**Kick-off: tabletop SCARA robot arm**

A rental firm wants a four-axis tabletop SCARA arm for short hires in assembly and packing. Units change sites every few weeks, and are set up by people who didn't build the cell. We plan 400 a year.

**Work**
- Reach 400 mm, vertical stroke 150 mm, payload up to 3 kg, and 100 N for pressing parts home.
- Cover a 220° sector in front, from 180 to 400 mm from the first axis, and turn the tool at least one full turn.
- With 1 kg: 5 m/s across, 900 mm/s vertically, 2,000°/s at the tool.
- Return to a taught point within 0.05 mm.

**Fits**
- Hire tables: four M8 threads on 160 x 150 mm, and two 6 mm pins 160 mm apart, midway along the 150.
- Existing grippers: they clamp on a 16 h7 shank with a 1 mm flat.
- The firm's controller: 200 V drives, 500 W of motors in all, one power and one signal cable at the robot's rear.
- Fifteen user wires and three 4 mm air lines, from the rear to the moving arm.

**Limits**
- Base with its sockets within 220 x 400 mm. Nothing above 650 mm from the table, or more than 450 mm behind the first axis.
- At most 20 kg, so that one person can place it.
- IP20, dry, indoors, in a guarded cell.

**Hard use**
- A runaway horizontal axis at full speed with 3 kg must stop at its end of travel, and the robot must return to work with small spares.
- A power cut must not drop the tool.
- Axis positions must survive transport without the controller, and a change of any battery.
- A depot must be able to change the moving wiring without soldering.

We are a machine-building shop. The plan has room for one large production tool, and one fitter builds each unit at a bench.

# The design

**What the brief asks of each axis**

1. **Swing.** At 600°/s (10.5 rad/s) on both horizontal axes, the tool moves at 10.5 x 0.400 + 10.5 x 0.175 = 6.0 m/s. Straight out with 3 kg, I estimate 1.13 kg m² about the shoulder. At 39 N m it needs 10.5 / (39 / 1.13) = 0.3 s to reach full speed.

2. **Lift.** Tool load and shaft weigh 3.4 kg x 9.81 = 33 N. Pressing asks 100 N, so that sets the drive.

**Where the joints and motors go**

3. **Links of 225 and 175 mm.** They add up to 400. Folded to 145°, they bring the tool to 129 mm from the first axis. The folded arm can then reach the base, so the controller keeps the shaft out of a box round it. The box's front corner is 159 mm from the axis, inside the 180 allowed.

4. **Elbow motor in the outer arm.** Its case is 72 mm long. Hung under the link, whose underside is at 119, it would leave 47 mm over the work. So it stands above the joint, shaft down. The shoulder motor hangs inside the pedestal.

5. **Strain wave reducers, 50:1, sizes 20 and 17.** A planetary box with 3 arcmin of play would let the tip wander 0.00087 x 400 = 0.35 mm. A belt on a 55 mm radius would pull 39 / 0.055 = 710 N, four times what my 9 mm belt bears. The flat units bring their own cross-roller bearings. A 200 W motor gives 0.64 x 50 = 32 N m before losses against the size 20's rated 17; a 100 W motor gives 16 against 11. The controller therefore limits torque to the reducers' ratings: 39 and 23 N m at peak.

**One shaft that lifts and turns**

6. **Ball screw spline, 16 mm, two nuts.** A separate screw beside a splined shaft would put two 48 mm nut bodies side by side, and add a carriage. Here one hollow shaft does both jobs and fits the grippers. Turning the spline nut alone also lifts the shaft, so the controller turns the screw nut with it.

7. **Lift drive 36:48.** Driven one to one, 0.32 N m gives 2π x 0.32 / 0.016 = 126 N before losses, which is thin for 100 N. The belt makes it 12 mm a motor turn: 168 N before losses, 140 rated. At 1,100 mm/s the screw nut turns at 4,125 rpm, and about 4,560 while it makes up for the tool axis. I order it for 5,000 rpm. A spring-applied brake of 0.32 N m on the motor holds 168 N against 33, as long as the shaft can't turn in the locked nut.

8. **Tool drive in two belt stages.** One stage of 10.7:1 from 18 teeth needs 192 teeth, or 183 mm, in an arm 124 mm wide. Stages of 20:64 and 18:60 fit. The peak of 5 N m pulls 5 / 0.0286 = 175 N in the second belt.

**Wiring that survives the swing**

9. **An outside conduit, not hollow joints.** Thirteen leads and tubes need a 27 mm bore, but the shoulder's wave generator sits on a 14 mm motor shaft. A hollow joint would move that motor aside and add a belt. The conduit rises behind the shoulder and lands on the elbow axis, so the elbow turns a swivel and twists the leads inside, but doesn't stretch them. Its worst span is 190 + 225 = 415 mm. With bends of three diameters (R96) it needs at least 28 + 302 + 305 = 635 mm. I cut it 760 long, and accept a bow to the rear.

10. **Leads that plug in.** Their ends pass the 27 mm bore; the arm's earth has a screwed lug. Battery board and cell sit on a tray behind the rear plate, and the loops let it out by 140 mm. Two cell sockets let the new cell go in before the old one comes out.

**Stops for a runaway**

11. **Shoulder.** The overrun carries ½ x 1.13 x 10.5² = 62 J. A stop that gives 1 mm would see 62 kN on average. Instead the link's flank meets a TPU block of 40 x 20 x 30 mm on a lug of the base at ±134°. It should squeeze by 14 mm, with 12 kN at most (estimates). The 16 mm left still covers the sunk screw heads, which end 10.8 mm from the lug.

12. **Elbow.** An M8 head on the link meets a TPU ring round another under the arm at 145.7°. It must stop the arm before the spline nut reaches the link at about 152°.

13. **Lift.** Clamped collars meet the nuts through 2 mm rubber cushions.

**Making 400 a year**

- **Base, inner link, outer arm:** sand cast A356. Milling from solid wastes most of the block, and die casting would take more than the one large tool. They have draft of 1.1 to 1.6°, and 2.5 to 4 mm stock on main faces. They go out for T6 before milling, because the stops and screws need its strength. Belt reliefs are cut with the seats.
- **Cover:** injection moulded ABS, 2.5 mm wall, 1.2° draft. This is the one large tool. All openings face up or down, so it needs no slides.
- **Plates and brackets:** laser-cut steel of 1.5, 2 and 4 mm, bent where needed. Most of the 4 mm sheets are tapped.
- **J1 flange:** turned C45. **J2 flange and nut bracket:** turned 6061.
- **Pulleys:** turned from 3GT bar, so no teeth are cut here. Belt rims are pressed on.
- **J4 mount and J3 motor plate:** milled 6061. The J3 plate also leads motor heat into the arm.
- **Small parts:** turned shaft, washers and collars; TPU buffers sawn from bar and tube.
- **Bought:** motors with 17-bit absolute encoders, reducers, screw spline, brake, belts, bearings, conduit, connectors.

**Assembly and service**

1. Build each reducer, flange and motor on the bench. Lower the shoulder unit into the base.
2. Fit buffers, sensor and conduit fitting, then the link from above.
3. Screw the elbow unit to the link from below, and set the outer arm on it.
4. Lay the tool drive's belts on the bench, lower it in, and tension both by slots from above.
5. Lower lift drive and shaft together, belt in place. Clamp the collars.
6. Fit the panel on its support and post. Slide the cover onto the conduit, pull the harness through, plug it in, and screw the cover down.
7. Plug in the tray behind the base, slide it in, and close the bottom.
8. Set zero: shoulder by sensor, elbow by a 6 mm pin, tool by the shaft's flat, lift by a gauge block.

**Check against the brief**

- Reach, sector, tool turn: met; 400 mm, ±132° at full reach, ±360°.
- Stroke: met, 150 mm, but only the upper 107 mm lies above the table's face.
- 3 kg payload: met on lift force, 140 N rated against 33. Fast moves are to be tested; with the elbow square I expect about 70% speed.
- 100 N pressing: met by the lift drive, 140 N rated. At full reach it puts 100 x 0.4 = 40 N m on the shoulder's bearing, which its supplier has to confirm.
- Speeds with 1 kg: axis limits are 6.0 m/s, 1,100 mm/s and 2,600°/s; to be tested under load. The screw nut's 5,000 rpm, and up to 4,560 x 48 / 36 = 6,080 rpm at its motor, need the suppliers' word.
- 0.05 mm: to be tested. One encoder step at the shoulder is 2π / (131,072 x 50) x 400 = 0.0004 mm. With the shaft down and 3 kg swinging at full shoulder speed, it bends by over 0.5 mm, so it must settle first.
- Table, grippers, user lines: met, drawn to the brief's sizes. Controller: met on power; motors total 200 + 3 x 100 = 500 W. The firm has still to say whether it reads these encoders and can couple lift and tool axis.
- Base: met, 182 x 323 mm with sockets.
- Space behind: met by the arm, whose nose reaches about 370 mm of the 450. How far the conduit bows back with the elbow at the rear isn't shown, and must be worked out.
- Height: 475 mm as the conduit is laid. Left free it may stand near 545; to be tested.
- Mass: a kindred robot weighs 15 kg. My estimate with harness is nearer 17; to be weighed, within 20.
- IP20: to be tested; the ring round the shaft is 11.5 mm wide.
- Runaway: missed with the arm folded back, otherwise to be tested. Buffers are renewed and both reducers are checked afterwards. A reducer isn't a small spare, so its shock torque has to be worked out first, as has the elbow ring's squeeze, 5.5 mm at most. A runaway also ignores the controller's box: folded back with the shaft down, the arm can hit the base before its stops. That needs a further stop, which the model lacks; its place has to be worked out.
- Power cut: missed, and to be tested once the tool axis can be locked. The brake locks the screw nut, but the tool axis has no brake. The load's 33 x 0.016 / 2π = 0.08 N m could turn the shaft down through the nut, with only friction in the tool drive against it. So the tool axis needs a spring-applied brake too, which the model that follows still lacks. Its place has to be worked out: a motor with a built-in brake is longer, and the 32 mm between the tool motor and the panel's support hold leads and air tubes. So does its supply: two brakes of 6 W take 12 / 24 = 0.5 A, and the 24 V line is laid out for 0.4 A. I won't release the robot without it, because the tool could sink onto someone's hand. The swing axes have no brake either, so a strap in the box, not drawn yet, ties the arm to the base for transport.
- Positions: met by the backup cell and its second socket; about 2,400 mAh / 0.2 mA = 12,000 h unpowered, against weeks between sites.
- Wiring change: met, with plugs, push-in tubes and one screwed lug. The arm's encoders lose their backup meanwhile, so zero is set again.
- One large tool: met, the cover's mould. 400 a year, or 8 a week: not shown; the first bench build is to be timed.

Two more points stay open. At the lower stop the tip is 44 mm below the table's face, so the robot must stand on a riser, still to be designed, or at an edge; the firm has to say which suits its tables. The lift's cushions are thin, and a runaway lift is still to be tried. Before that I must work out the shock on cushions and collars, and thicken the cushions if need be.

design.py (build123d, millimetres) builds the pieces and their assembly, and ends with product, the parts list, where each made piece names the folder of its shop programs. Its other words: bodies: what moves as one, the first standing still; joins: how the copies of a body hold; joints: a tree, each at 0 in the pose drawn; stops: copies that meet at the end of a range; couples: gears, screws, belts and cables; cables: drawn only; order: each copy with the way it comes from, and how far; show: about six seconds of the product at work; stands: false if it is held, hung or bolted down; mounted: what a wall, door or bench holds; carries: the load of its use; yearly: how many are made in a year; spec: the ratings, loads, sizes and flows of such a product; drives: what moves each axis; tools: tool points with their payload; unit: two parts of one bought reducer or screw. Part 1 of 4:

FILE: design.py
"""Four-axis tabletop SCARA robot: 400 mm reach, 150 mm stroke, 3 kg."""

import math
from functools import cache, partial
from types import SimpleNamespace as Sizes

from build123d import *


def polar(r, angle):
    return r * math.cos(math.radians(angle)), r * math.sin(math.radians(angle))


def bolt_circle(pcd, count, first=0, centre=(0, 0)):
    return [(centre[0] + x, centre[1] + y) for x, y in (polar(pcd / 2, first + 360 * k / count) for k in range(count))]


def both_sides(half):
    """A list of (x, y, ...) completed by its mirror image about the x axis."""
    return half + [(x, -y, *rest) for x, y, *rest in reversed(half) if y]


def left_right(half):
    """A list of (x, y, ...) completed by its mirror image about the y axis."""
    return half + [(-x, *rest) for x, *rest in reversed(half) if x]


# ---- Axes
INNER_LENGTH, OUTER_LENGTH = 225, 175
J1_POSE, J2_POSE = -103, 47  # from straight ahead, which is -y
J1_RANGE, J2_RANGE, J4_RANGE = 132, 145, 360
STROKE, OVERTRAVEL, LIFT_LEFT, LEAD = 150, 1, 36, 16
REDUCTION = 50
LINK_Z, ARM_Z = 119, 165  # undersides above the table
KEEP_OUT = [[-115, -110], [115, 310]]  # the folded arm can reach the base and its plugs: the controller keeps the shaft's axis out of this box

# ---- Shop standards
PITCH = {3: 0.5, 4: 0.7, 5: 0.8, 8: 1.25}
CLEAR = {3: 3.4, 4: 4.5, 5: 5.5, 8: 9}
COUNTERBORE = {3: 6, 4: 7.5, 5: 9.5}
EDGE, PILOT_PLAY, DOWEL, DOWEL_LENGTH, DOWEL_SEAT = 0.5, 0.03, 4, 10, 6
SMALL_EDGE = 0.3  # breaks the small holes and short cut edges that a hand meets
TAP_DEPTH = {3: 7.5, 4: 10.5, 5: 10.5, 8: 20}  # blind threads, unless a wall limits them
THIN_SHEET, SHEET, PLATE_THICK = 1.5, 2, 4
STOCK, SPOT_DEPTH, DRAFT, POCKET_DRAFT = 2.5, 1.5, 1.1, 1.6  # castings

# ---- Bought drives, to catalogue sizes
MOTOR_60 = Sizes(side=60, flange=7, body=62, cap=20, pilot=50, pilot_high=3, pcd=70, screw=5, screws=4,
                 shaft=14, length=30, shoulder=17, step=4, key=5, key_length=20, end_screw=5)
MOTOR_40 = Sizes(side=40, flange=5, body=52, cap=20, pilot=30, pilot_high=2.5, pcd=46, screw=4, screws=2,
                 shaft=8, length=25, shoulder=10, step=3.5, key=3, key_length=18, end_screw=3)
GEAR_20 = Sizes(outer=90, inner=69, bore=51, tall=19, outer_pcd=84, inner_pcd=61, seals=(53, 73), hub=26, motor=MOTOR_60, stand_off=15)
GEAR_17 = Sizes(outer=80, inner=59, bore=43, tall=18.5, outer_pcd=74, inner_pcd=52, seals=(45, 63), hub=16, motor=MOTOR_40, stand_off=13.5)
GEAR_SCREWS, GEAR_STEP, SEAL_CORDS = 12, 2, (1, 1.5)
PILOT_CORD, PILOT_GROOVE = 1, 1.35  # an O-ring in the chamfer round a motor's pilot keeps the grease in
HUB_CLAMP = 0.5  # a clamped hub stands this far past its shaft's end
SOCKET_OUT, SOCKET_SIDE = 3.5, 7  # motor sockets: middle from the case, and from the centre line
BRAKE = Sizes(d=42, bottom=12, face=23, top=26, ear=5, span=52, hub=16)  # above its mounting face the body is a pilot, 42 h7
IDLER_BEARING = Sizes(bore=8, outer=16, seat=15.99, wide=5, flange=18, lip=1.1, lands=(5.3, 5.9))  # F688; the radii of its rings' lands
FLOATING_BEARING = Sizes(bore=8, outer=19, wide=6, lands=(5.7, 7.8))  # 698
WAVE_SPRING = Sizes(outer=18.8, inner=14.8, strip=0.25, waves=3, free=3, fitted=1.6)  # for a 19 bore: 52 N as fitted, 37 N a mm

# ---- Connectors, each kind by the section of its keyed nose
POWER_NOSE, ENCODER_NOSE = (4.5, 7), (2.6, 8.4)  # at the motors: neither enters the other's socket
ARM_POWER, J1_POWER, USER_LINE, PANEL_LINE, BRAKE_LINE = (19, 11), (11, 7), (17, 6), (8, 4), (4, 5)  # where the leads part from tray and arm
BUS, ENCODER_LINE, ARM_SIGNAL, SENSOR_LINE, CELL_LINE = (20.7, 3.8), (14.7, 3.3), (10.7, 3.3), (6.7, 3.3), (4.7, 3.3)  # on the board
MOTOR_PLUG, LINE_PLUG, BOARD_PLUG = Sizes(deep=6, grip=8, rim=0.8), Sizes(deep=9, grip=10, rim=1), Sizes(deep=4.5, grip=2.5, rim=0.6)
LINE_SOCKET, BOARD_SOCKET_HIGH = Sizes(long=16, wall=1.5, proud=6, barb=0.4, play=0.2), 6
# IEC 60807 shell size A (DA-15), mounted from the front: long, high, corner, with flanks at 10 degrees
DSUB_CUTOUT, DSUB_BACK, DSUB_SHELL, DSUB_FLANK, DSUB_SPAN = (30.5, 13, 2), (27.5, 10.7, 2), (25.5, 7.9, 2), 10, 33.3

# ---- Base; outlines are the hulls of circles (x, y, r)
FOOT = left_right([(55, -48, 36), (77, 106, 14), (46, 218, 14)])
FOOT_THICK, FOOT_ROUND, TABLE_BOLTS = 10, 2.5, left_right([(80, -45), (80, 105)])
SPOT_FACE, SPOT_Z, TABLE_BOLT = 18, FOOT_THICK - SPOT_DEPTH, 20
TABLE_PINS, PIN, PIN_SEAT = left_right([(80, 30)]), 6, 6  # blind, for two ISO 8734 pins in the table
COLUMN = left_right([(0, 0, 69.5), (40, 209, 14)])
BASE_TOP, BASE_WALL, BASE_ROOF, BASE_REAR, REAR_STOCK, CAST_ROUND = 105, 10, 12, 219, 4, 2
BASE_BORE, FLANGE_SCREWS, BASE_DOWEL = 100, bolt_circle(116, 6), polar(58, -90)
BOTTOM_RECESS, RECESS_DEPTH = left_right([(0, 0, 71), (45, 206, 10)]), 4
BOTTOM_SCREWS = left_right([polar(65, -60), (59.5, 70), (50.5, 193)])
REAR_WINDOW, REAR_PLATE, REAR_MIDDLE = (74, 76, 8), (95, 88, 4), 47  # wide, high, corner
REAR_SCREWS, REAR_WALL, REAR_TAP = left_right([(42.5, -28), (42.5, 28)]), 13, 9
# Laid out for the mating plugs: two coupling rings 28 across and 13 apart, and 8 below them a D-sub hood of 40 x 16
ROUND_SOCKETS, REAR_DSUB, REAR_AIR, REAR_EARTH = [(-20.5, 22), (20.5, 22)], (-15, -8), [(15, -3), (29, -3), (22, -15)], (0, 33)
SENSOR_AT, CONDUIT_AT = (0, 75), (0, 190)
TIE_REACH, TIE_TURN, BASE_EARTH, ROOF_SPOT, ROOF_TAP = 25, -45, (-24, 96), 34, 6.5  # under the roof
BASE_TIE, ROOF_SEAT = bolt_circle(2 * TIE_REACH, 1, TIE_TURN, CONDUIT_AT)[0], BASE_TOP - BASE_ROOF + SPOT_DEPTH
TRAY = Sizes(z=11, wide=58, front=126, lip=13, wall=52, corner=4, radius=2, screws=12, screw_z=8.5)
TRAY_OUT = 140  # drawn out so far, the tray and all its plugs stand 30 clear of the rear face
TRAY_SOCKETS = [(ARM_POWER, (13.5, 40)), (USER_LINE, (-14, 40)), (J1_POWER, (17, 23))]  # x and z on the tray's front wall
BOARD, BOARD_AT, BOARD_HOLES, STANDOFF = (64, 44, 1.6), (0, 155), left_right([(23, -17), (23, 17)]), 8
ENCODER_SOCKETS, CELL_SOCKETS = [(-9, -15), (9, -15), (-9, -5), (9, -5)], [(25, 6), (16, 6)]  # on the board
BUS_SOCKET, ARM_SOCKET, SENSOR_SOCKET = (-7.5, 16), (11.5, 16), (24, -5)
CELL_AT, CELL, CLIP_SCREW, CLIP_FOOT = (0, 190), (14.5, 50), (0, 203), 2

# ---- J1 motor flange, z from the top of the base
RING, RING_THICK, RING_SPIGOT, RING_PLAY, RING_HUB, GEAR_SEAT = 131, 9, 3, 0.12, 78, 1.5
J1_GEAR_Z = GEAR_20.stand_off - RING_SPIGOT
J1_FLANGE = [(MOTOR_60.pilot / 2, -RING_SPIGOT, PILOT_GROOVE), ((BASE_BORE - RING_PLAY) / 2, -RING_SPIGOT, EDGE), ((BASE_BORE - RING_PLAY) / 2, 0),
             (RING / 2, 0, EDGE), (RING / 2, RING_THICK, EDGE), (RING_HUB / 2, RING_THICK), (RING_HUB / 2, J1_GEAR_Z + GEAR_SEAT, EDGE),
             (GEAR_20.inner / 2, J1_GEAR_Z + GEAR_SEAT, 0.3), (GEAR_20.inner / 2, J1_GEAR_Z), (MOTOR_60.pilot / 2, J1_GEAR_Z, 0.3)]
GEAR_GRIP, RING_SCREW_Z = 8, 3.5

# ---- Inner link, z from its underside
LINK_THICK, SHOULDER_R, ELBOW_R, LINK_ROUND = 35, 64, 57, 2
WEB_INSET, BAND_INSET, BAND_MIDDLE, BAND_HALF = 3.5, 0.4, 16, 6
LINK_BAY, LINK_ROOF = [(82, 14, 10), (150, 14, 10), (158, 26, 10), (86, 26, 10)], 8  # they leave a thick wall where the flanks meet the buffers
LINK_BAYS = [LINK_BAY, both_sides(LINK_BAY)[len(LINK_BAY):]]
J1_SEAT_Z = BASE_TOP + J1_GEAR_Z + GEAR_20.tall - LINK_Z
GREASE_ROOM, GREASE_DEPTH, J1_SCREW_Z, J2_SCREW_Z = 66, 6, 30, 9
ELBOW = (INNER_LENGTH, 0)
HUBS = [(0, 0, SHOULDER_R), (*ELBOW, ELBOW_R)]
ZERO_R, ZERO_SEAT = 49, 8  # a pin through the link into the arm's tail sets J2 to zero
LINK_ZERO, ARM_ZERO = (INNER_LENGTH - ZERO_R, 0), (-ZERO_R, 0)
CAP, CAP_SCREWS, KEY_HOLE, CAP_SEAL = 88, bolt_circle(50, 3), 14, (17, 1.5)
CAP_SEAT = (CAP_SEAL[0] + 2 * CAP_SEAL[1], RECESS_DEPTH + 0.8 * CAP_SEAL[1])  # across, floor
STOP_PLATE = Sizes(outer=62, inner=46, reach=87, half=58, thick=4)
STOP_PLATE_SCREWS, SUNK_HEAD = bolt_circle(108, 4, 45) + both_sides([(70, 48)]), 9.2
DOG = Sizes(root=62, long=18, wide=25, bottom=1, high=12, flag=13, screws=7.5, seat=14, notch=16.5, drop=5)

# ---- Hard stops, just past the working ranges. Each bears an overrun at full speed and load; its buffer is then renewed.
# J1, 62 J: a flank of the link squeezes 20 cm3 of TPU, 90 Shore A, by 14 mm, with 12 kN at most. The buffer lies flat against a lug
# of the base casting, which then has 50 MPa at its root
J1_STOP = J1_RANGE + 2
BUFFER = Sizes(wide=40, high=20, thick=30, lever=109, screws=10, seat=6)
FLANK_WAY = J1_STOP - math.degrees(math.asin((SHOULDER_R - ELBOW_R) / INNER_LENGTH))  # the way that the link's flank faces at the stop
LUG_FACE, LUG_TOP, LUG_CORNER, LUG_ROOT = SHOULDER_R - BAND_INSET + BUFFER.thick, LINK_Z + BUFFER.high, 4, 3


def on_lug(lever, behind=0):
    """A place on the lug's right-hand face, or behind it."""
    (x, y), (u, v) = polar(LUG_FACE + behind, FLANK_WAY), polar(lever, FLANK_WAY - 90)
    return x + u, y + v


LUG = left_right([(0, (LUG_FACE + LUG_CORNER) / math.sin(math.radians(FLANK_WAY)), LUG_CORNER), (*on_lug(BUFFER.lever + BUFFER.wide / 2, LUG_CORNER), LUG_CORNER)])
BUFFER_SCREWS = left_right([(BUFFER.screws, 0)])
BUFFER_FACES = [Plane((x, y, LUG_TOP - BUFFER.high / 2), x_dir=polar(1, way + 90), z_dir=polar(1, way))
                for (x, y), way in zip(left_right([on_lug(BUFFER.lever)]), (FLANK_WAY - 180, -FLANK_WAY))]
# J2: the head of an M8, class 10.9, on the link presses into a 10.5 mm wall of TPU, 55 Shore D, round a like head under the arm.
# The buffer stops the arm before the spline nut and the lower collar reach the link's flank
J2_STOP_R, J2_STOP_ANGLE = 57, 170
J2_STOPS = both_sides(bolt_circle(2 * J2_STOP_R, 1, J2_STOP_ANGLE, ELBOW))
ARM_STOP = (52, 0)  # its boss stands whole beside the room for the J4 first belt
ARM_BUFFER, BUFFER_ROOM = (34, 12.4, 7.5), 37  # outside, bore, high, and its notch in the J2 flange

# ---- J2 motor flange, z from the underside of the outer arm
DISC, DISC_THICK, DISC_SPIGOT, ARM_BORE = 88, 10, 5, 62
J2_GEAR_Z = DISC_SPIGOT - GEAR_17.stand_off
J2_SEAT_Z = ARM_Z + J2_GEAR_Z - GEAR_17.tall - LINK_Z
J2_FLANGE = [(MOTOR_40.pilot / 2, J2_GEAR_Z, EDGE), (GEAR_17.inner / 2, J2_GEAR_Z), (GEAR_17.inner / 2, -DISC_THICK, 0.3), (DISC / 2, -DISC_THICK, EDGE),
             (DISC / 2, 0, EDGE), ((ARM_BORE - PILOT_PLAY) / 2, 0), ((ARM_BORE - PILOT_PLAY) / 2, DISC_SPIGOT, EDGE), (MOTOR_40.pilot / 2, DISC_SPIGOT, PILOT_GROOVE)]
DISC_SCREWS, DISC_DOWEL, DISC_TAP = bolt_circle(76, 6, 30), (-38, 0), 8.5

# ---- Outer arm, x from the elbow to the shaft, z from its underside
NOSE = (OUTER_LENGTH, 0)
TUB = both_sides([(*NOSE, 43), (82, -48, 110), (-19, 23, 20), (-49, 18, 12)])
TUB_HIGH, TUB_WALL, TUB_FLOOR, PAD_Z, DISC_SCREW_Z = 47, 6.3, 5, 8, 6.5
STOP_PAD, STOP_BOSS, STOP_BOSS_Z = 24, 13, 12
J3_MOTOR_AT, J4_MOTOR_AT, IDLER_AT = (65.5, 26), (52.5, -24), (103, -17.5)
MOUNT_Z, DECK_Z, LEDGE_Z, LEDGE_FROM, LEDGE_GAP = 29, 41, 39.5, 156, 31
MOUNT_SCREWS = [(23.5, -38.5), (77, -49.5), (42, 2)]
J3_PLATE_SCREWS = [(36, 42), (121, 19.5), (96, 47)]
POST_AT, POST = (105, 21), Sizes(flats=10, high=100, z=37.5, stud=8, hole=10)
SUPPORT_SCREWS, SUPPORT_Z, ARM_EARTH = both_sides([(-43, 9)]), 39, (13, 38.5)
FRONT_COVER_SCREWS, TAIL_BLOCK, TAIL_HALF = both_sides([(140, 44.5)]), -50, 40
TAIL_SCREWS = both_sides([(TAIL_BLOCK, 20)])
COVER_SCREWS = FRONT_COVER_SCREWS + TAIL_SCREWS
BOSS_R, PAD_CUTTER, PULLEY_ROOM, RELIEF_Z = 5, 14, 32, 5.5
# What turns runs beside milled faces, which are cut in one set-up with the seats and pads
BELT_GAP, HEAD_ROOM_Z, LEDGE_RELIEF = 2, 4.5, Sizes(r=32, z=13, mouth=150, corner=11)
# Machined pads: the cutter's path from, to, and the height
PADS = [((16, -37.2), (70, -48.3), MOUNT_Z), ((70, -48.3), (84, -48.5), MOUNT_Z), ((41, 2), (43, 2), MOUNT_Z), ((35, -7.5), (43, -10.5), MOUNT_Z - PLATE_THICK - BELT_GAP),
        ((27, 40.4), (43, 43.4), DECK_Z), (POST_AT, (122, 19.5), DECK_Z), ((89, 48), (103, 46.8), DECK_Z),
        ((104, 21), (106, 21), POST.z), ((-42.4, -12), (-42.4, 12), SUPPORT_Z), ((12, 38.3), (14, 38.7), MOUNT_Z), ((100, IDLER_AT[1]), (106, IDLER_AT[1]), HEAD_ROOM_Z)]

# ---- Ball screw spline, z from the underside of the outer arm
SHAFT, SHAFT_BORE, SHAFT_LENGTH, TIP_Z, SPLINES = 16, 11, 300, -93, 3
NUT = Sizes(body=48, flange=64, flange_thick=6, body_long=15, pcd=56, pilot=35, pulley_pcd=27, boss=43)
SPLINE_NUT_Z, SCREW_NUT_Z, NUT_SEAT_Z, PULLEY_SEAT = (-24, 18), (37, 77), 56, 2
NUT_SCREWS, NUT_PULLEY_SCREWS = bolt_circle(NUT.pcd, 6), bolt_circle(NUT.pulley_pcd, 3)
UPPER_COLLAR = Sizes(d=36, thick=12, z=195, screw_at=12.5, seat=5.5)
LOWER_COLLAR = Sizes(d=42, thick=13, z=-75, screw_at=14, seat=7.5)
SLIT, CUSHION = 1.5, (34, 16.5, 2)
BRACKET_D, BRACKET_FOOT, BRACKET_TAPS, BRACKET_TAP = 78, 4, bolt_circle(NUT.pcd, 6, 30), 7.5
BRACKET_SCREWS = both_sides([polar(35.5, angle) for angle in (20, 60, 100)])
NUT_BRACKET = [(NUT.body / 2 + 2, LEDGE_Z, EDGE), ((BRACKET_D - PILOT_PLAY) / 2, LEDGE_Z, EDGE), ((BRACKET_D - PILOT_PLAY) / 2, LEDGE_Z + BRACKET_FOOT, 0.3),
               (NUT.flange / 2, LEDGE_Z + BRACKET_FOOT), (NUT.flange / 2, NUT_SEAT_Z, EDGE), (NUT.body / 2, NUT_SEAT_Z, EDGE),
               (NUT.body / 2, LEDGE_Z + BRACKET_FOOT, EDGE), (NUT.body / 2 + 2, LEDGE_Z + BRACKET_FOOT)]

# ---- Belt drives of 3 mm pitch, z from the underside of the outer arm
BELT_PITCH, BELT_CORD, BELT_BACK = 3, 0.38, 1.2
GROOVE = Sizes(deep=1.14, bottom=0.85, flank=1.52, tip=0.25, play=0.01)  # the 3GT form: depth, three radii, and play a side
J3_TEETH, J4_FIRST_TEETH, J4_SECOND_TEETH = (36, 48), (20, 64), (18, 60)
J3_BELT_Z, J4_FIRST_Z, J4_SECOND_Z = (29, 39), (8, 15), (16, 26)
J3_SEAT, J4_SEAT, IDLER_SEAT, RIM, RIM_OVER = 28, 15, 12, 1, 2.5
PRESS = {J3_SEAT: 0.07, J4_SEAT: 0.06, IDLER_SEAT: 0.06}  # twice IT8
MOUNT_THICK, MOUNT_TOP, MOUNT_BOSS, ADJUST = 6, 50, 23, 3
J3_PLATE_THICK, POST_ROOM, NUT_PLATE = 5, 12.5, Sizes(hub=14, ear=4.5, hole=18)
J3_FACE_Z, J4_FACE_Z, SET_SCREW_Z = DECK_Z + J3_PLATE_THICK, MOUNT_Z + MOUNT_THICK, 22
MOUNT = [(*MOUNT_SCREWS[0], 6.5), (*MOUNT_SCREWS[1], 5.5), (*IDLER_AT, MOUNT_BOSS / 2 + 0.5), (*MOUNT_SCREWS[2], 6.5), (33, -7, 6.5)]
J3_PLATE = [(*J3_PLATE_SCREWS[0], 6.5), (39, 22, 6), (52, 10, 5), (82, 10, 5), (*J3_PLATE_SCREWS[1], 7), (*J3_PLATE_SCREWS[2], 6.5)]
BRAKE_SCREWS = [(J3_MOTOR_AT[0] + way * BRAKE.span / 2, J3_MOTOR_AT[1]) for way in (-1, 1)]
BRAKE_LEGS, BRAKE_TAP = (60, 16, 4), 9  # the legs: over both, wide, corner

# ---- Cover and user panel, z from the underside of the outer arm
COVER_WALL, COVER_DRAFT, LEDGE_TOP, COVER_TOP = 2.5, 1.2, 50, 147
HOOD = both_sides([(*NOSE, 38), (72, -52, 110), (-19, 23, 18)])
SHOULDER_TOP, SLOPE_FROM, SLOPE_R, HOOD_ROUND = 145, 15, 360, 7
RIDGE = both_sides([(*NOSE, 21), (85, 22.5, 15), (-21.5, 22.5, 15)])
RIDGE_KNEE, RIDGE_FALL, RIDGE_ROUND, ROOT_BLEND = 106, 20, 5, 3
TOWER, TOWER_TOP, TOWER_MOUTH, TOWER_BLEND = 50, 135, 39, 4
CHANNEL, CHANNEL_BLEND = 13, 3.5
TAIL, TAIL_ROUND, TAIL_BLEND = both_sides([(-19, 23, 16), (-49, 18, 10.5)]), 3.5, 1.5  # the step behind the hood
COVER_SEAT, COVER_BOSS = 55, 8.5  # the screws bear on that step, and on a boss in each channel
WINDOW, PANEL = (24, 87, 42, 6), (-25.5, 95, 56, 8)  # from, to, wide, corner
FRONT_PANEL_SCREWS, REAR_PANEL_SCREWS, PANEL_GAP, DECK_GAP = both_sides([(90, 23)]), both_sides([(-16, 23)]), 1.5, 1
PANEL_OPENING = (PANEL[0] - PANEL_GAP, PANEL[1] + PANEL_GAP, PANEL[2] + 2 * PANEL_GAP, PANEL[3] + PANEL_GAP)
PANEL_DSUB, PANEL_AIR, BUTTON_AT, LAMP_AT = (32, 0), [(47.5, -14), (47.5, 0), (47.5, 14)], (65, 11), (78, -11)
SUPPORT = Sizes(leg=-30.5, heel=-48, foot=30, neck=46, deck=59, front=99, radius=4)
PLUG_BRACKET = Sizes(rear=85, wide=56, front=116, neck=52, drop=34, radius=2)
BRACKET_SOCKETS = [(USER_LINE, (-11, -15)), (PANEL_LINE, (8, -15)), (BRAKE_LINE, (1, -26))]  # y, and z from its top, on the bracket's flange
CONDUIT, CONDUIT_THREAD, AIR_THREAD, LAMP_THREAD, SOCKET_THREAD, PANEL_PLAY, CLINCH_HOLE = 32, 32, 10, 12, 20, 0.3, 4.2

UP = (Align.CENTER, Align.CENTER, Align.MIN)


# ---- Sketches and features

def hull(circles, grow=0, z=0):
    """The taut outline round circles that are listed counter-clockwise."""
    rounds = [(Vector(x, y), r + grow) for x, y, r in circles]
    pairs = list(zip(rounds, rounds[1:] + rounds[:1]))
    ways = [math.degrees(math.atan2((b - a).Y, (b - a).X) - math.acos((p - q) / (b - a).length)) for (a, p), (b, q) in pairs]
    with BuildSketch(Plane.XY.offset(z)) as outline:
        with BuildLine():
            for k, ((a, p), (b, q)) in enumerate(pairs):
                CenterArc(a, p, ways[k - 1], (ways[k] - ways[k - 1]) % 360)
                Line(a + Vector(polar(p, ways[k])), b + Vector(polar(q, ways[k])))
        make_face()
    return outline.sketch


def obround(start, end, wide, z=0):
    return hull([(*start, wide / 2), (*end, wide / 2)], z=z)


def slot(at, wide, z=0):
    """A belt-tensioning slot along x."""
    return obround((at[0] - ADJUST / 2, at[1]), (at[0] + ADJUST / 2, at[1]), wide, z)


def disc(at, d, z=0):
    with BuildSketch(Plane.XY.offset(z)) as outline:
        with Locations(at):
            Circle(d / 2)
    return outline.sketch


def annulus(outer, inner):
    with BuildSketch() as outline:
        Circle(outer / 2)
        Circle(inner / 2, mode=Mode.SUBTRACT)
    return outline.sketch


def oblong(x0, x1, wide, corner, z=0):
    with BuildSketch(Plane.XY.offset(z)) as outline:
        with Locations(((x0 + x1) / 2, 0)):
            RectangleRounded(x1 - x0, wide, corner)
    return outline.sketch


def d_shape(long, high, corner):
    """The outline of a D-sub shell, its long side toward +y."""
    short = long - 2 * high * math.tan(math.radians(DSUB_FLANK))
    with BuildSketch(mode=Mode.PRIVATE) as outline:
        Polygon(*left_right([(short / 2, -high / 2), (long / 2, high / 2)]), align=None)
        fillet(vertices(), corner)
    return outline.sketch


def socket_window(nose):
    """The cut-out that a harness socket snaps into."""
    return [size + 2 * LINE_SOCKET.wall + LINE_SOCKET.play for size in nose]


def chamfered(profile):
    """The corners of a profile of (r, z) or (r, z, chamfer)."""
    points = []
    for before, (r, z, *size), after in zip(profile[-1:] + profile[:-1], profile, profile[1:] + profile[:1]):
        here = Vector(r, z)
        points += [here + (Vector(*p[:2]) - here).normalized() * size[0] for p in (before, after)] if size else [here]
    return [(p.X, p.Y) for p in points]


def half_section(profile):
    with BuildSketch(Plane.XZ) as section:
        with BuildLine():
            Polyline(chamfered(profile), close=True)
        make_face()
    return section.sketch


def ring_profile(outer, inner, z0, z1, edge=0):
    return [(r, z, edge) if edge else (r, z) for r, z in ((inner / 2, z0), (outer / 2, z0), (outer / 2, z1), (inner / 2, z1))]


def posts(points, d, z0, z1, mode=Mode.ADD):
    with Locations(*[(x, y, min(z0, z1)) for x, y in points]):
        Cylinder(d / 2, abs(z1 - z0), align=UP, mode=mode)


def holes(points, d, z0, z1):
    posts(points, d, z0, z1, Mode.SUBTRACT)


def tapped(points, m, face, depth):
    """Blind threads from a face, upward if depth is positive; the core hole goes two pitches further."""
    holes(points, m, face, face + depth)
    holes(points, m - PITCH[m], face, face + depth + math.copysign(2 * PITCH[m], depth))


def counterbored(points, m, mouth, seat, end):
    holes(points, COUNTERBORE[m], mouth, seat)
    holes(points, CLEAR[m], seat, end)


def lead_in(at, d, face, way, size=EDGE):
    """A chamfer at the mouth of a bore that runs from face along way (1 is up)."""
    with Locations(Location((*at, face), (0 if way > 0 else 180, 0, 0))):
        Cone(d / 2 + size, d / 2 - size, 2 * size, align=UP, mode=Mode.SUBTRACT)


def broken_mouths(points, d, face, way):
    for spot in points:
        lead_in(spot, d, face, way, SMALL_EDGE)


def keyway_depth(motor):
    """From the axis to the bottom of a DIN 6885 hub keyway."""
    return motor.shaft / 2 + {3: 1.4, 5: 2.3}[motor.key]


def keyway(motor, z0, z1):
    with Locations((0, 0, z0)):
        Box(keyway_depth(motor), motor.key, z1 - z0, align=(Align.MIN, Align.CENTER, Align.MIN), mode=Mode.SUBTRACT)


def motor_screws(motor, centre=(0, 0), first=45):
    return bolt_circle(motor.pcd, motor.screws, first, centre)


def edges_above(part, z):
    return [e for e in part.edges() if min(v.Z for v in e.vertices()) > z]


def pulley_d(teeth):
    return teeth * BELT_PITCH / math.pi - 2 * BELT_CORD


def groove_arcs(teeth):
    """One 3GT groove on +x, counter-clockwise, as arcs (start, middle, end): tip radius, flank, bottom, flank, tip radius."""
    r, sunk, flank_r = pulley_d(teeth) / 2, GROOVE.deep - GROOVE.bottom, GROOVE.flank + GROOVE.play
    bottom_centre, flank_centre = Vector(r - sunk, 0), Vector(r, -math.sqrt((GROOVE.flank - GROOVE.bottom) ** 2 - sunk ** 2))
    a, b, c = r - GROOVE.tip, flank_centre.length, flank_r + GROOVE.tip
    tip_centre = flank_centre.normalized().rotate(Axis.Z, math.degrees(math.acos((a * a + b * b - c * c) / (2 * a * b)))) * a
    low, high = (flank_centre + (centre - flank_centre).normalized() * flank_r for centre in (bottom_centre, tip_centre))

    def arc(start, end, centre):
        return start, centre + (start + end - centre * 2).normalized() * (start - centre).length, end

    side = [arc(low, high, flank_centre), arc(high, tip_centre.normalized() * r, tip_centre)]
    other = [tuple(Vector(p.X, -p.Y) for p in points[::-1]) for points in side[::-1]]
    return [*other, arc(Vector(low.X, -low.Y), low, bottom_centre), *side]


def tooth_gaps(teeth, z):
    """The grooves of a 3GT timing pulley."""
    arcs = groove_arcs(teeth)
    start, end = arcs[0][0], arcs[-1][-1]
    with BuildSketch(mode=Mode.PRIVATE) as gap:
        with BuildLine():
            for points in arcs:
                ThreePointArc(*points)
            Polyline(end, end * 1.05, start * 1.05, start)
        make_face()
    with BuildSketch(Plane.XY.offset(z)) as gaps:
        with PolarLocations(0, teeth, 180 / teeth):
            add(gap.sketch)
    return gaps.sketch


# ---- Base

@cache
def base_room():
    """The hollow of the base casting, with the opening for the J1 motor."""
    with BuildPart() as room:
        extrude(hull(COLUMN, -BASE_WALL, -STOCK), BASE_TOP - BASE_ROOF + STOCK, taper=DRAFT)
        fillet(edges_above(room.part, FOOT_THICK), 3)
        extrude(disc((0, 0), BASE_BORE - 2 * STOCK, BASE_TOP - BASE_ROOF - 1), BASE_ROOF + STOCK + 1, taper=POCKET_DRAFT)
    return room.part


def stop_lug(grow, roof, draft=0):
    extrude(hull(LUG, grow, roof), LUG_TOP - BASE_TOP, taper=draft)
    fillet(faces().filter_by_position(Axis.Z, roof - 0.01, roof + 0.01).sort_by(SortBy.AREA)[-1].inner_wires().sort_by(Axis.Y)[-1].edges(), LUG_ROOT)


@cache
def base_body():
    """The outside of the base casting, with stock on top, bottom and rear, and all round the stop lug."""
    with BuildPart() as body:
        extrude(hull(FOOT, 0, -STOCK), FOOT_THICK + STOCK, taper=POCKET_DRAFT)
        fillet(edges_above(body.part, 0), FOOT_ROUND)
        extrude(hull(COLUMN, 0, -STOCK), BASE_TOP + 2 * STOCK, taper=DRAFT)
        fillet(faces().filter_by_position(Axis.Z, FOOT_THICK - 0.01, FOOT_THICK + 0.01)[0].inner_wires()[0].edges(), 3)
        stop_lug(STOCK + 1, BASE_TOP + STOCK, DRAFT)
        split(bisect_by=Plane((0, BASE_REAR + REAR_STOCK, 0), z_dir=(0, *polar(1, DRAFT))), keep=Keep.BOTTOM)
    return body.part


REAR_FACE = Plane((0, BASE_REAR, REAR_MIDDLE), x_dir=(-1, 0, 0), z_dir=(0, 1, 0))


def rear_window():
    with BuildSketch(REAR_FACE) as outline:
        RectangleRounded(*REAR_WINDOW)
    return outline.sketch


def make_base():
    with BuildPart() as base:
        add(base_body())
        add(base_room(), mode=Mode.SUBTRACT)
        split(bisect_by=Plane.XY)
        split(bisect_by=Plane.XY.offset(BASE_TOP), keep=Keep.BOTTOM)
        fillet(faces().sort_by(Axis.Z)[-1].outer_wire().edges(), CAST_ROUND)
        split(bisect_by=Plane.XZ.offset(-BASE_REAR))
        chamfer(faces().sort_by(Axis.Z)[0].outer_wire().edges(), EDGE)
        # Seat of the J1 motor flange
        holes([(0, 0)], BASE_BORE, BASE_TOP - BASE_ROOF - 2, BASE_TOP)
        lead_in((0, 0), BASE_BORE, BASE_TOP, -1)
        tapped(FLANGE_SCREWS, 5, BASE_TOP, -TAP_DEPTH[5])
        holes([BASE_DOWEL], DOWEL, BASE_TOP, BASE_TOP - DOWEL_SEAT)
        # Stop lug
        stop_lug(0, BASE_TOP)
        chamfer(faces().sort_by(Axis.Z)[-1].edges(), EDGE)
        with Locations(*BUFFER_FACES):
            tapped(BUFFER_SCREWS, 4, 0, -TAP_DEPTH[4])
        # Origin sensor M8 x 1, conduit fitting M32 x 1.5
        holes([SENSOR_AT], 8, BASE_TOP - BASE_ROOF - 1, BASE_TOP)
        holes([CONDUIT_AT], CONDUIT_THREAD, BASE_TOP - BASE_ROOF - 1, BASE_TOP)
        # Harness tie and earth screw
        holes([BASE_TIE, BASE_EARTH], ROOF_SPOT, BASE_TOP - BASE_ROOF - 1, ROOF_SEAT)
        tapped([BASE_TIE], 3, ROOF_SEAT, ROOF_TAP)
        holes([BASE_EARTH], 4, ROOF_SEAT, BASE_TOP)
        # Table face: four M8 on 160 x 150, and two pin holes 6 H7, 160 apart
        holes(TABLE_PINS, PIN, 0, PIN_SEAT)
        holes(TABLE_BOLTS, SPOT_FACE, SPOT_Z, FOOT_THICK + 1)
        holes(TABLE_BOLTS, CLEAR[8], 0, FOOT_THICK)
        broken_mouths(TABLE_PINS, PIN, 0, 1)
        broken_mouths(TABLE_BOLTS, CLEAR[8], 0, 1)
        extrude(hull(BOTTOM_RECESS), RECESS_DEPTH, mode=Mode.SUBTRACT)
        extrude(hull(BOTTOM_RECESS, EDGE), EDGE, taper=45, mode=Mode.SUBTRACT)
        tapped(BOTTOM_SCREWS, 3, RECESS_DEPTH, TAP_DEPTH[3])
        # Rear window
        extrude(rear_window(), -REAR_WALL, mode=Mode.SUBTRACT)
        chamfer(faces().sort_by(Axis.Y)[-1].inner_wires()[0].edges(), EDGE)
        with Locations(REAR_FACE):
            tapped(REAR_SCREWS, 4, 0, -REAR_TAP)
    return base.part


def bottom_plate_outline():
    with BuildSketch() as outline:
        add(hull(BOTTOM_RECESS, -0.5))
        with Locations(*BOTTOM_SCREWS):
            Circle(CLEAR[3] / 2, mode=Mode.SUBTRACT)
    return outline.sketch


def make_bottom_plate():
    with BuildPart() as plate:
        extrude(bottom_plate_outline(), THIN_SHEET)
    return plate.part


def dsub_screws(at, turn=0):
    return bolt_circle(DSUB_SPAN, 2, turn, at)


def rear_plate_outline():
    with BuildSketch() as outline:
        RectangleRounded(*REAR_PLATE)
        for points, d in ((REAR_SCREWS, CLEAR[4]), (ROUND_SOCKETS, SOCKET_THREAD + PANEL_PLAY), (REAR_AIR, AIR_THREAD + PANEL_PLAY)):
            with Locations(*points):
                Circle(d / 2, mode=Mode.SUBTRACT)
        with Locations(REAR_DSUB):
            add(d_shape(*DSUB_CUTOUT), mode=Mode.SUBTRACT)
    return outline.sketch


def make_rear_plate():
    with BuildPart() as plate:
        extrude(rear_plate_outline(), PLATE_THICK)
        holes(dsub_screws(REAR_DSUB), 3, 0, PLATE_THICK)
        holes(TRAY_SCREWS, CLEAR[3], 0, PLATE_THICK)
        holes([REAR_EARTH], 4, 0, PLATE_THICK)
    return plate.part


TRAY_SCREWS = left_right([(TRAY.screws, TRAY.z + TRAY.screw_z - REAR_MIDDLE)])  # on the rear plate
STANDOFFS = [(BOARD_AT[0] + x, BOARD_AT[1] + y) for x, y in BOARD_HOLES]
TRAY_WALL = Plane.XZ.offset(-TRAY.front)


def make_battery_tray():
    """Carries board, cell and a socket for each lead that stays in the base, and comes out with the rear plate. Nothing stands below it, and its front bend rides over the sill."""
    heels, crooks = [(TRAY.front, 0), (BASE_REAR, 0)], [(BASE_REAR - SHEET, SHEET), (TRAY.front + SHEET, SHEET)]
    with BuildPart() as tray:
        with BuildSketch(Plane.YZ):
            with BuildLine():
                Polyline(*heels, (BASE_REAR, TRAY.lip), (BASE_REAR - SHEET, TRAY.lip), *crooks, (TRAY.front + SHEET, TRAY.wall), (TRAY.front, TRAY.wall), close=True)
            make_face()
            for corners, r in ((heels, TRAY.radius + SHEET), (crooks, TRAY.radius)):
                fillet([vertices().sort_by_distance((*corner, 0))[0] for corner in corners], r)
        extrude(amount=TRAY.wide / 2, both=True)
        chamfer(edges().filter_by(Axis.Y).group_by(Axis.Z)[-1], TRAY.corner)
        with BuildSketch(TRAY_WALL):
            for nose, spot in TRAY_SOCKETS:
                with Locations(spot):
                    Rectangle(*socket_window(nose))
        extrude(amount=-SHEET, mode=Mode.SUBTRACT)
        holes(STANDOFFS, CLINCH_HOLE, 0, SHEET)
        holes([CLIP_SCREW], 3, 0, SHEET)
        with Locations(Location((0, BASE_REAR, TRAY.screw_z), (90, 0, 0))):
            holes(left_right([(TRAY.screws, 0)]), 3, 0, SHEET)
    return tray.part


def make_battery_board():
    with BuildPart() as board:
        with BuildSketch():
            Rectangle(*BOARD[:2])
            with Locations(*BOARD_HOLES):
                Circle(3.2 / 2, mode=Mode.SUBTRACT)
        extrude(amount=BOARD[2])
    return board.part


def make_j1_flange():
    """The bright ring: the motor hangs under it, the circular spline stands on it."""
    with BuildPart() as flange:
        revolve(half_section(J1_FLANGE))
        counterbored(FLANGE_SCREWS, 5, RING_THICK, RING_SCREW_Z, 0)
        counterbored(bolt_circle(GEAR_20.inner_pcd, GEAR_SCREWS), 3, -RING_SPIGOT, J1_GEAR_Z - GEAR_GRIP, J1_GEAR_Z)
        tapped(motor_screws(MOTOR_60), 5, -RING_SPIGOT, TAP_DEPTH[5])
        holes([BASE_DOWEL], DOWEL + 0.1, 0, RING_THICK)
    return flange.part


def end_washer_profile(motor):
    return ring_profile(1.4 * motor.shaft, CLEAR[motor.end_screw], 0, motor.end_screw / 2)


def make_large_end_washer():
    with BuildPart() as washer:
        revolve(half_section(end_washer_profile(MOTOR_60)))
    return washer.part


def make_small_end_washer():
    with BuildPart() as washer:
        revolve(half_section(end_washer_profile(MOTOR_40)))
    return washer.part


def make_buffer():
    """z = 0 lies on the lug. Its screws only keep it there, and their heads are sunk deeper than it is ever squeezed."""
    with BuildPart() as buffer:
        Box(BUFFER.wide, BUFFER.high, BUFFER.thick, align=UP)
        holes(BUFFER_SCREWS, COUNTERBORE[5], BUFFER.seat, BUFFER.thick)
        holes(BUFFER_SCREWS, CLEAR[4], 0, BUFFER.seat)
    return buffer.part


def make_arm_buffer():
    with BuildPart() as buffer:
        revolve(half_section(ring_profile(*ARM_BUFFER[:2], 0, ARM_BUFFER[2])))
    return buffer.part


# ---- Inner link

def link_body(top):
    """The outside of the link casting: two hubs, a web, and a raised band along the parting."""
    with BuildPart() as body:
        for outline in [hull(HUBS, -WEB_INSET, BAND_MIDDLE)] + [disc((x, y), 2 * r, BAND_MIDDLE) for x, y, r in HUBS]:
            with BuildPart():
                extrude(outline, top - BAND_MIDDLE, taper=DRAFT)
                fillet(edges().group_by(Axis.Z)[-1], LINK_ROUND)
                extrude(outline, -BAND_MIDDLE - STOCK, taper=DRAFT)
        for way in (1, -1):
            with BuildPart():
                extrude(hull(HUBS, -BAND_INSET, BAND_MIDDLE), way * (BAND_HALF + WEB_INSET), taper=DRAFT)
                chamfer(edges().group_by(Axis.Z)[-1 if way > 0 else 0], WEB_INSET)
    return body.part


def hollow(outline, depth):
    """A cast pocket with draft and a rounded floor."""
    with BuildPart() as pocket:
        extrude(outline, depth, taper=POCKET_DRAFT)
        fillet(edges().group_by(Axis.Z)[-1 if depth > 0 else 0], 4)
    return pocket.part


def link_pattern(top):
    """With both reducer seats roughly cast. The top is cast with stock, and faced in one set-up with the elbow seat."""
    with BuildPart() as pattern:
        add(link_body(top))
        add(hollow(disc((0, 0), GEAR_20.outer - 2 * STOCK, -STOCK), J1_SEAT_Z), mode=Mode.SUBTRACT)
        add(hollow(disc(ELBOW, GEAR_17.outer - 2 * STOCK, top), J2_SEAT_Z + STOCK - top), mode=Mode.SUBTRACT)
    return pattern.part


def link_bays():
    return [hollow(hull(bay, 0, -STOCK), LINK_THICK - LINK_ROOF + STOCK) for bay in LINK_BAYS]


def make_inner_link():
    with BuildPart() as link:
        add(link_pattern(LINK_THICK))
        add(link_bays(), mode=Mode.SUBTRACT)
        split(bisect_by=Plane.XY)
        chamfer(faces().sort_by(Axis.Z)[0].edges(), EDGE)
        # Seat of the size 20 reducer, 90 H7
        holes([(0, 0)], GEAR_20.outer, 0, J1_SEAT_Z)
        lead_in((0, 0), GEAR_20.outer, 0, 1)
        holes([(0, 0)], GREASE_ROOM, J1_SEAT_Z, J1_SEAT_Z + GREASE_DEPTH)
        counterbored(bolt_circle(GEAR_20.outer_pcd, GEAR_SCREWS), 3, LINK_THICK, J1_SCREW_Z, J1_SEAT_Z)
        broken_mouths(bolt_circle(GEAR_20.outer_pcd, GEAR_SCREWS), COUNTERBORE[3], LINK_THICK, -1)
        # Seat of the size 17 reducer, 80 H7
        holes([ELBOW], GEAR_17.outer, J2_SEAT_Z, LINK_THICK)
        lead_in(ELBOW, GEAR_17.outer, LINK_THICK, -1)
        holes([ELBOW], CAP, 0, RECESS_DEPTH)
        lead_in(ELBOW, CAP, 0, 1)
        holes([ELBOW], KEY_HOLE, 0, J2_SEAT_Z)  # reaches the J2 motor's end screw, and takes grease
        holes([ELBOW], CAP_SEAT[0], 0, CAP_SEAT[1])
        counterbored(bolt_circle(GEAR_17.outer_pcd, GEAR_SCREWS, 0, ELBOW), 3, RECESS_DEPTH, J2_SCREW_Z, J2_SEAT_Z)
        tapped([(INNER_LENGTH + x, y) for x, y in CAP_SCREWS], 3, RECESS_DEPTH, TAP_DEPTH[3])
        # Zero pin hole 6 H7, stops and origin dog
        holes([LINK_ZERO], PIN, 0, LINK_THICK)
        broken_mouths([LINK_ZERO], PIN, 0, 1)
        broken_mouths([LINK_ZERO], PIN, LINK_THICK, -1)
        tapped(J2_STOPS, 8, LINK_THICK, -TAP_DEPTH[8])
        tapped(STOP_PLATE_SCREWS, 4, 0, TAP_DEPTH[4])
        with Locations((-DOG.root, 0, 0)):
            Box(DOG.long, 2 * SHOULDER_R, DOG.notch, align=(Align.MAX, Align.CENTER, Align.MIN), mode=Mode.SUBTRACT)
        with Locations(*[Location((-DOG.root, y, DOG.bottom + DOG.high / 2), (0, 90, 0)) for y in (-DOG.screws, DOG.screws)]):
            tapped([(0, 0)], 3, 0, TAP_DEPTH[3])
    return link.part


def stop_plate_outline():
    with BuildSketch() as outline:
        Circle(STOP_PLATE.outer)
        with Locations((STOP_PLATE.reach, 0)):
            RectangleRounded(STOP_PLATE.reach, 2 * STOP_PLATE.half, 4, align=(Align.MAX, Align.CENTER))
        Circle(STOP_PLATE.inner, mode=Mode.SUBTRACT)
    return outline.sketch


def make_stop_plate():
    """The dark plate under the shoulder: it shuts the gap over the J1 flange to 1 mm, and passes inside the buffers."""
    with BuildPart() as plate:
        extrude(stop_plate_outline(), STOP_PLATE.thick)
        with Locations(*[Location((x, y, 0), (180, 0, 0)) for x, y in STOP_PLATE_SCREWS]):
            CounterSinkHole(CLEAR[4] / 2, SUNK_HEAD / 2, counter_sink_angle=90)
    return plate.part


def make_origin_dog():
    """z runs outward from the link's tail, y is up."""
    with BuildPart() as dog:
        Box(DOG.wide, DOG.high, DOG.long, align=UP)
        counterbored(left_right([(DOG.screws, 0)]), 3, DOG.long, DOG.seat, 0)
        with Locations(Location((0, 0, DOG.flag), (90, 0, 0))):
            Cylinder(5 / 2, DOG.high, mode=Mode.SUBTRACT)
    return dog.part


def link_cap_outline():
    with BuildSketch() as outline:
        Circle(CAP / 2 - 0.5)
        with Locations(*CAP_SCREWS):
            Circle(CLEAR[3] / 2, mode=Mode.SUBTRACT)
    return outline.sketch


def make_link_cap():
    with BuildPart() as cap:
        extrude(link_cap_outline(), SHEET)
    return cap.part


def make_j2_flange():
    """The black disc: the motor stands on it, the circular spline hangs under it."""
    with BuildPart() as flange:
        revolve(half_section(J2_FLANGE))
        holes(DISC_SCREWS, 4, -DISC_THICK, 0)
        counterbored(bolt_circle(GEAR_17.inner_pcd, GEAR_SCREWS), 3, DISC_SPIGOT, J2_GEAR_Z + GEAR_GRIP, J2_GEAR_Z)
        tapped(motor_screws(MOTOR_40), 4, DISC_SPIGOT, -DISC_TAP)
        holes([DISC_DOWEL], DOWEL, 0, -DOWEL_SEAT)
        holes([ARM_STOP], BUFFER_ROOM, -DISC_THICK, 0)
    return flange.part


# ---- Outer arm

def boss(spots, top):
    """A cast boss on the tub's floor, round one or more spots."""
    r = BOSS_R + (top - TUB_FLOOR) * math.tan(math.radians(DRAFT))
    outline = hull([(*spot, r) for spot in spots], z=TUB_FLOOR - 1) if spots[1:] else disc(spots[0], 2 * r, TUB_FLOOR - 1)
    extrude(outline, top - TUB_FLOOR + 1, taper=DRAFT, mode=Mode.SUBTRACT)


def blend_into_wall():
    fillet([e for e in edges(Select.NEW) if e.bounding_box().size.Z > 10], 2.5)

@cache
def arm_casting():
    top = TUB_HIGH + STOCK
    with BuildPart() as casting:
        extrude(hull(TUB, 0, -STOCK), top + STOCK, taper=DRAFT)
        with BuildPart(mode=Mode.SUBTRACT):
            extrude(hull(TUB, -TUB_WALL + (top - TUB_FLOOR) * math.tan(math.radians(POCKET_DRAFT)), top), TUB_FLOOR - top, taper=POCKET_DRAFT)
            # Ledge for the nut bracket, open toward the belts
            with BuildSketch():
                with Locations((LEDGE_FROM, 0)):
                    Rectangle(120, 120, align=(Align.MIN, Align.CENTER))
                add(obround((LEDGE_FROM - LEDGE_GAP, 0), NOSE, 2 * LEDGE_GAP), mode=Mode.SUBTRACT)
                fillet(vertices().group_by(Axis.X)[0], 4)
            extrude(amount=LEDGE_Z + STOCK, taper=DRAFT, mode=Mode.SUBTRACT)
            blend_into_wall()
            # Screw bosses; those near a wall run into it
            for points, z in ((MOUNT_SCREWS + [ARM_EARTH], MOUNT_Z), (J3_PLATE_SCREWS, DECK_Z), (FRONT_COVER_SCREWS, TUB_HIGH + 1)):
                for x, y in points:
                    if abs(y) > LEDGE_GAP:
                        boss([(x, y), (x, 1.5 * y)], z + STOCK)
                        blend_into_wall()
                    else:
                        boss([(x, y), POST_AT] if z == DECK_Z else [(x, y)], z + STOCK)
            boss(both_sides([(TAIL_BLOCK, TAIL_HALF), (TAIL_BLOCK - 20, TAIL_HALF)]), top + 1)
            blend_into_wall()
            fillet(edges().group_by(Axis.Z)[0], CAST_ROUND)
            boss(both_sides([SUPPORT_SCREWS[0], (TAIL_BLOCK, SUPPORT_SCREWS[0][1])]), SUPPORT_Z + STOCK)
            # Thicker floor under the elbow, its stop and the spline nut
            skirt = 2 * (PAD_Z - TUB_FLOOR)
            for outline in (disc((0, 0), DISC + skirt, TUB_FLOOR), obround((0, 0), ARM_STOP, STOP_PAD + skirt, TUB_FLOOR), disc(NOSE, NUT.flange + 8 + skirt, TUB_FLOOR)):
                extrude(outline, PAD_Z - TUB_FLOOR, taper=45, mode=Mode.SUBTRACT)
            extrude(disc(ARM_STOP, STOP_BOSS + 2 * (STOP_BOSS_Z - PAD_Z), PAD_Z), STOP_BOSS_Z - PAD_Z, taper=45, mode=Mode.SUBTRACT)
        for at, d in (((0, 0), ARM_BORE), (NOSE, NUT.body)):
            extrude(disc(at, d - 2 * STOCK, PAD_Z), -PAD_Z - STOCK, taper=POCKET_DRAFT, mode=Mode.SUBTRACT)
    return casting.part


BOSS_TAPS = {"mount and earth": (MOUNT_SCREWS + [ARM_EARTH], MOUNT_Z), "plate": (J3_PLATE_SCREWS, DECK_Z),
             "support": (SUPPORT_SCREWS, SUPPORT_Z), "cover": (COVER_SCREWS, TUB_HIGH)}


def belt_room():
    """Round the J4 first belt, wherever its slots may put it."""
    small, large = (pulley_d(teeth) / 2 + BELT_BACK + BELT_GAP for teeth in J4_FIRST_TEETH)
    near, far = ((IDLER_AT[0] + way * ADJUST / 2, IDLER_AT[1], large) for way in (-1, 1))
    return hull([(J4_MOTOR_AT[0] - ADJUST / 2, J4_MOTOR_AT[1], small), near, far, near], z=RELIEF_Z)


def ledge_relief():
    """Round the J4 second belt, where it wraps the nut's pulley."""
    size = LEDGE_RELIEF
    return hull(both_sides([(*NOSE, size.r), (size.mouth, size.r - size.corner, size.corner)]), z=size.z)


def make_outer_arm():
    with BuildPart() as arm:
        add(arm_casting())
        split(bisect_by=Plane.XY)
        split(bisect_by=Plane.XY.offset(TUB_HIGH), keep=Keep.BOTTOM)
        fillet(faces().sort_by(Axis.Z)[0].outer_wire().edges(), CAST_ROUND)
        # Seats of the J2 flange, the spline nut (48 H7) and the nut bracket
        for at, d in (((0, 0), ARM_BORE), (NOSE, NUT.body)):
            holes([at], d, 0, PAD_Z + 1)
            lead_in(at, d, 0, 1)
        holes([NOSE], BRACKET_D, LEDGE_Z, TUB_HIGH)
        lead_in(NOSE, BRACKET_D, TUB_HIGH, -1)
        counterbored(DISC_SCREWS, 4, TUB_HIGH, DISC_SCREW_Z, 0)
        holes([DISC_DOWEL], DOWEL + 0.1, 0, DOWEL_LENGTH - DOWEL_SEAT + EDGE)
        holes([(OUTER_LENGTH + x, y) for x, y in NUT_SCREWS], 4, 0, PAD_Z)
        tapped([(OUTER_LENGTH + x, y) for x, y in BRACKET_SCREWS], 3, LEDGE_Z, -TAP_DEPTH[3])
        holes([ARM_STOP], 8, 0, STOP_BOSS_Z)
        holes([ARM_ZERO], PIN, 0, ZERO_SEAT)
        # Room for the J4 pulley and both of its belts
        holes([J4_MOTOR_AT], PULLEY_ROOM, RELIEF_Z, STOP_BOSS_Z)
        extrude(belt_room(), TUB_HIGH - RELIEF_Z, mode=Mode.SUBTRACT)
        extrude(ledge_relief(), TUB_HIGH - LEDGE_RELIEF.z, mode=Mode.SUBTRACT)
        # Pads for the motor plates, the panel's support and post and the earth lug, and room for the J4 nut plate and the idler shaft's head
        for start, end, z in PADS:
            extrude(obround(start, end, PAD_CUTTER, z), TUB_HIGH - z, mode=Mode.SUBTRACT)
        for points, z in BOSS_TAPS.values():
            tapped(points, 4, z, -TAP_DEPTH[4])
        tapped([POST_AT], 5, POST.z, -TAP_DEPTH[5])
    return arm.part


def hood(inset):
    """The cover's sloping body; with an inset, the room inside it."""
    with BuildPart() as body:
        extrude(hull(HOOD, -inset, TUB_HIGH), COVER_TOP, taper=COVER_DRAFT)
        with BuildSketch(Plane.XZ):
            with Locations((SLOPE_FROM, SHOULDER_TOP - SLOPE_R)):
                Circle(SLOPE_R - inset)
            with Locations((SLOPE_FROM, SHOULDER_TOP - inset)):
                Rectangle(OUTER_LENGTH, COVER_TOP, align=(Align.MAX, Align.MAX))
        extrude(amount=OUTER_LENGTH, both=True, mode=Mode.INTERSECT)
        fillet([e for e in edges_above(body.part, LEDGE_TOP) if e.bounding_box().size.X > 0.01 or e.center().X < 0], HOOD_ROUND - inset)
    return body.part


def ridge(inset):
    """The raised middle that carries the panel and runs down to the tower."""
    knee = (RIDGE_KNEE - inset * math.tan(math.radians(RIDGE_FALL / 2)), COVER_TOP - inset)
    end = Vector(knee) + Vector(polar(OUTER_LENGTH, -RIDGE_FALL))
    with BuildPart() as body:
        extrude(hull(RIDGE, -inset, TUB_HIGH), COVER_TOP, taper=COVER_DRAFT)
        with BuildSketch(Plane.XZ):
            with BuildLine():
                Polyline((-OUTER_LENGTH, 0), (end.X, 0), end, knee, (-OUTER_LENGTH, knee[1]), close=True)
            make_face()
            fillet(vertices().sort_by_distance((*knee, 0))[0], 40 - inset)
        extrude(amount=OUTER_LENGTH, both=True, mode=Mode.INTERSECT)
        fillet([e for e in edges_above(body.part, LEDGE_TOP) if abs(e.center().Y) > 1 or not 0 < e.center().X < OUTER_LENGTH], RIDGE_ROUND - inset)
    return body.part


@cache
def cover_form(inset=0):
    """The cover as a solid; with the wall as inset, the room inside it."""
    lean = math.tan(math.radians(COVER_DRAFT))
    with BuildPart() as form:
        add(ridge(inset))
        with BuildPart():
            extrude(disc(NOSE, TOWER - 2 * inset + 2 * lean * (TOWER_TOP - TUB_HIGH), TUB_HIGH), TOWER_TOP - inset - TUB_HIGH, taper=COVER_DRAFT)
            fillet(edges().group_by(Axis.Z)[-1], 1.5)
        fillet([e for e in edges(Select.NEW) if e.center().Z > LEDGE_TOP], TOWER_BLEND + inset)
        # Ridge and tower run into the hood with one blend, and the wall keeps its thickness round it
        add(hood(inset))
        fillet([e for e in edges(Select.NEW) if e.center().Z > LEDGE_TOP], ROOT_BLEND + inset)
        for x, y in FRONT_COVER_SCREWS:
            outline = obround((x, y), (x, 2 * y), CHANNEL + 2 * inset + 2 * lean * (COVER_TOP - LEDGE_TOP), COVER_TOP)
            extrude(outline, TUB_HIGH - 1 - COVER_TOP, taper=COVER_DRAFT, mode=Mode.SUBTRACT)
            fillet([e for e in edges(Select.NEW) if e.center().Z > LEDGE_TOP], CHANNEL_BLEND - inset)
        with BuildPart():
            extrude(hull(TAIL, -inset, TUB_HIGH), COVER_SEAT - inset - TUB_HIGH, taper=COVER_DRAFT)
            fillet(edges().group_by(Axis.Z)[-1], TAIL_ROUND - inset)
        if inset:
            for spot in TAIL_SCREWS:
                extrude(disc(spot, COVER_BOSS, TUB_HIGH), COVER_SEAT - TUB_HIGH, taper=-COVER_DRAFT, mode=Mode.SUBTRACT)
        else:
            fillet([e for e in edges(Select.NEW) if e.bounding_box().max.Z > LEDGE_TOP], TAIL_BLEND)
            with BuildPart():
                extrude(hull(TUB, -0.9, TUB_HIGH), LEDGE_TOP - TUB_HIGH, taper=COVER_DRAFT)
                fillet(edges().group_by(Axis.Z)[-1], 1.5)
            for spot in FRONT_COVER_SCREWS:
                extrude(disc(spot, COVER_BOSS, COVER_SEAT), TUB_HIGH - COVER_SEAT, taper=-COVER_DRAFT)
    return form.part


def cover_openings():
    """What the core's steel leaves open. The cover lifts over panel and collar, and slides up the conduit."""
    with BuildPart() as openings:
        extrude(oblong(*PANEL_OPENING, COVER_TOP), -COVER_WALL)
        posts([NOSE], TOWER_MOUTH, TOWER_TOP - COVER_WALL, TOWER_TOP)
        posts(COVER_SCREWS, CLEAR[4], TUB_HIGH, COVER_SEAT)
    return openings.part


def make_cover():
    with BuildPart() as cover:
        add(cover_form())
        add(cover_form(COVER_WALL), mode=Mode.SUBTRACT)
        add(cover_openings(), mode=Mode.SUBTRACT)
    return cover.part


def user_panel_outline():
    with BuildSketch() as outline:
        add(oblong(*PANEL))
        for points, d in (([(0, 0)], CONDUIT_THREAD), (PANEL_AIR, AIR_THREAD), ([BUTTON_AT, LAMP_AT], LAMP_THREAD)):
            with Locations(*points):
                Circle((d + PANEL_PLAY) / 2, mode=Mode.SUBTRACT)
        with Locations(PANEL_DSUB):
            add(d_shape(*DSUB_CUTOUT), rotation=90, mode=Mode.SUBTRACT)
    return outline.sketch


def make_user_panel():
    with BuildPart() as panel:
        extrude(user_panel_outline(), PLATE_THICK)
        holes(FRONT_PANEL_SCREWS + REAR_PANEL_SCREWS, CLEAR[3], 0, PLATE_THICK)
        holes(dsub_screws(PANEL_DSUB, 90), 3, 0, PLATE_THICK)
    return panel.part


SUPPORT_TOP = COVER_TOP - COVER_WALL - DECK_GAP
SUPPORT_BEND = SUPPORT.radius + PLATE_THICK
SUPPORT_WIDTHS = [(SUPPORT_Z + 14, SUPPORT.foot), (SUPPORT_TOP - 50, SUPPORT.neck)]  # (z, wide) where the leg's taper starts and ends
SUPPORT_DECK = [(SUPPORT.leg + SUPPORT_BEND, SUPPORT.neck / 2), (-21.5, SUPPORT.neck / 2), (-20, SUPPORT.deck / 2), (90, SUPPORT.deck / 2), (SUPPORT.front, 24)]


def support_openings(z=0):
    with BuildSketch(Plane.XY.offset(z)) as openings:
        Circle(CONDUIT_THREAD / 2 + PANEL_PLAY)
        add(oblong(*WINDOW))
    return openings.sketch
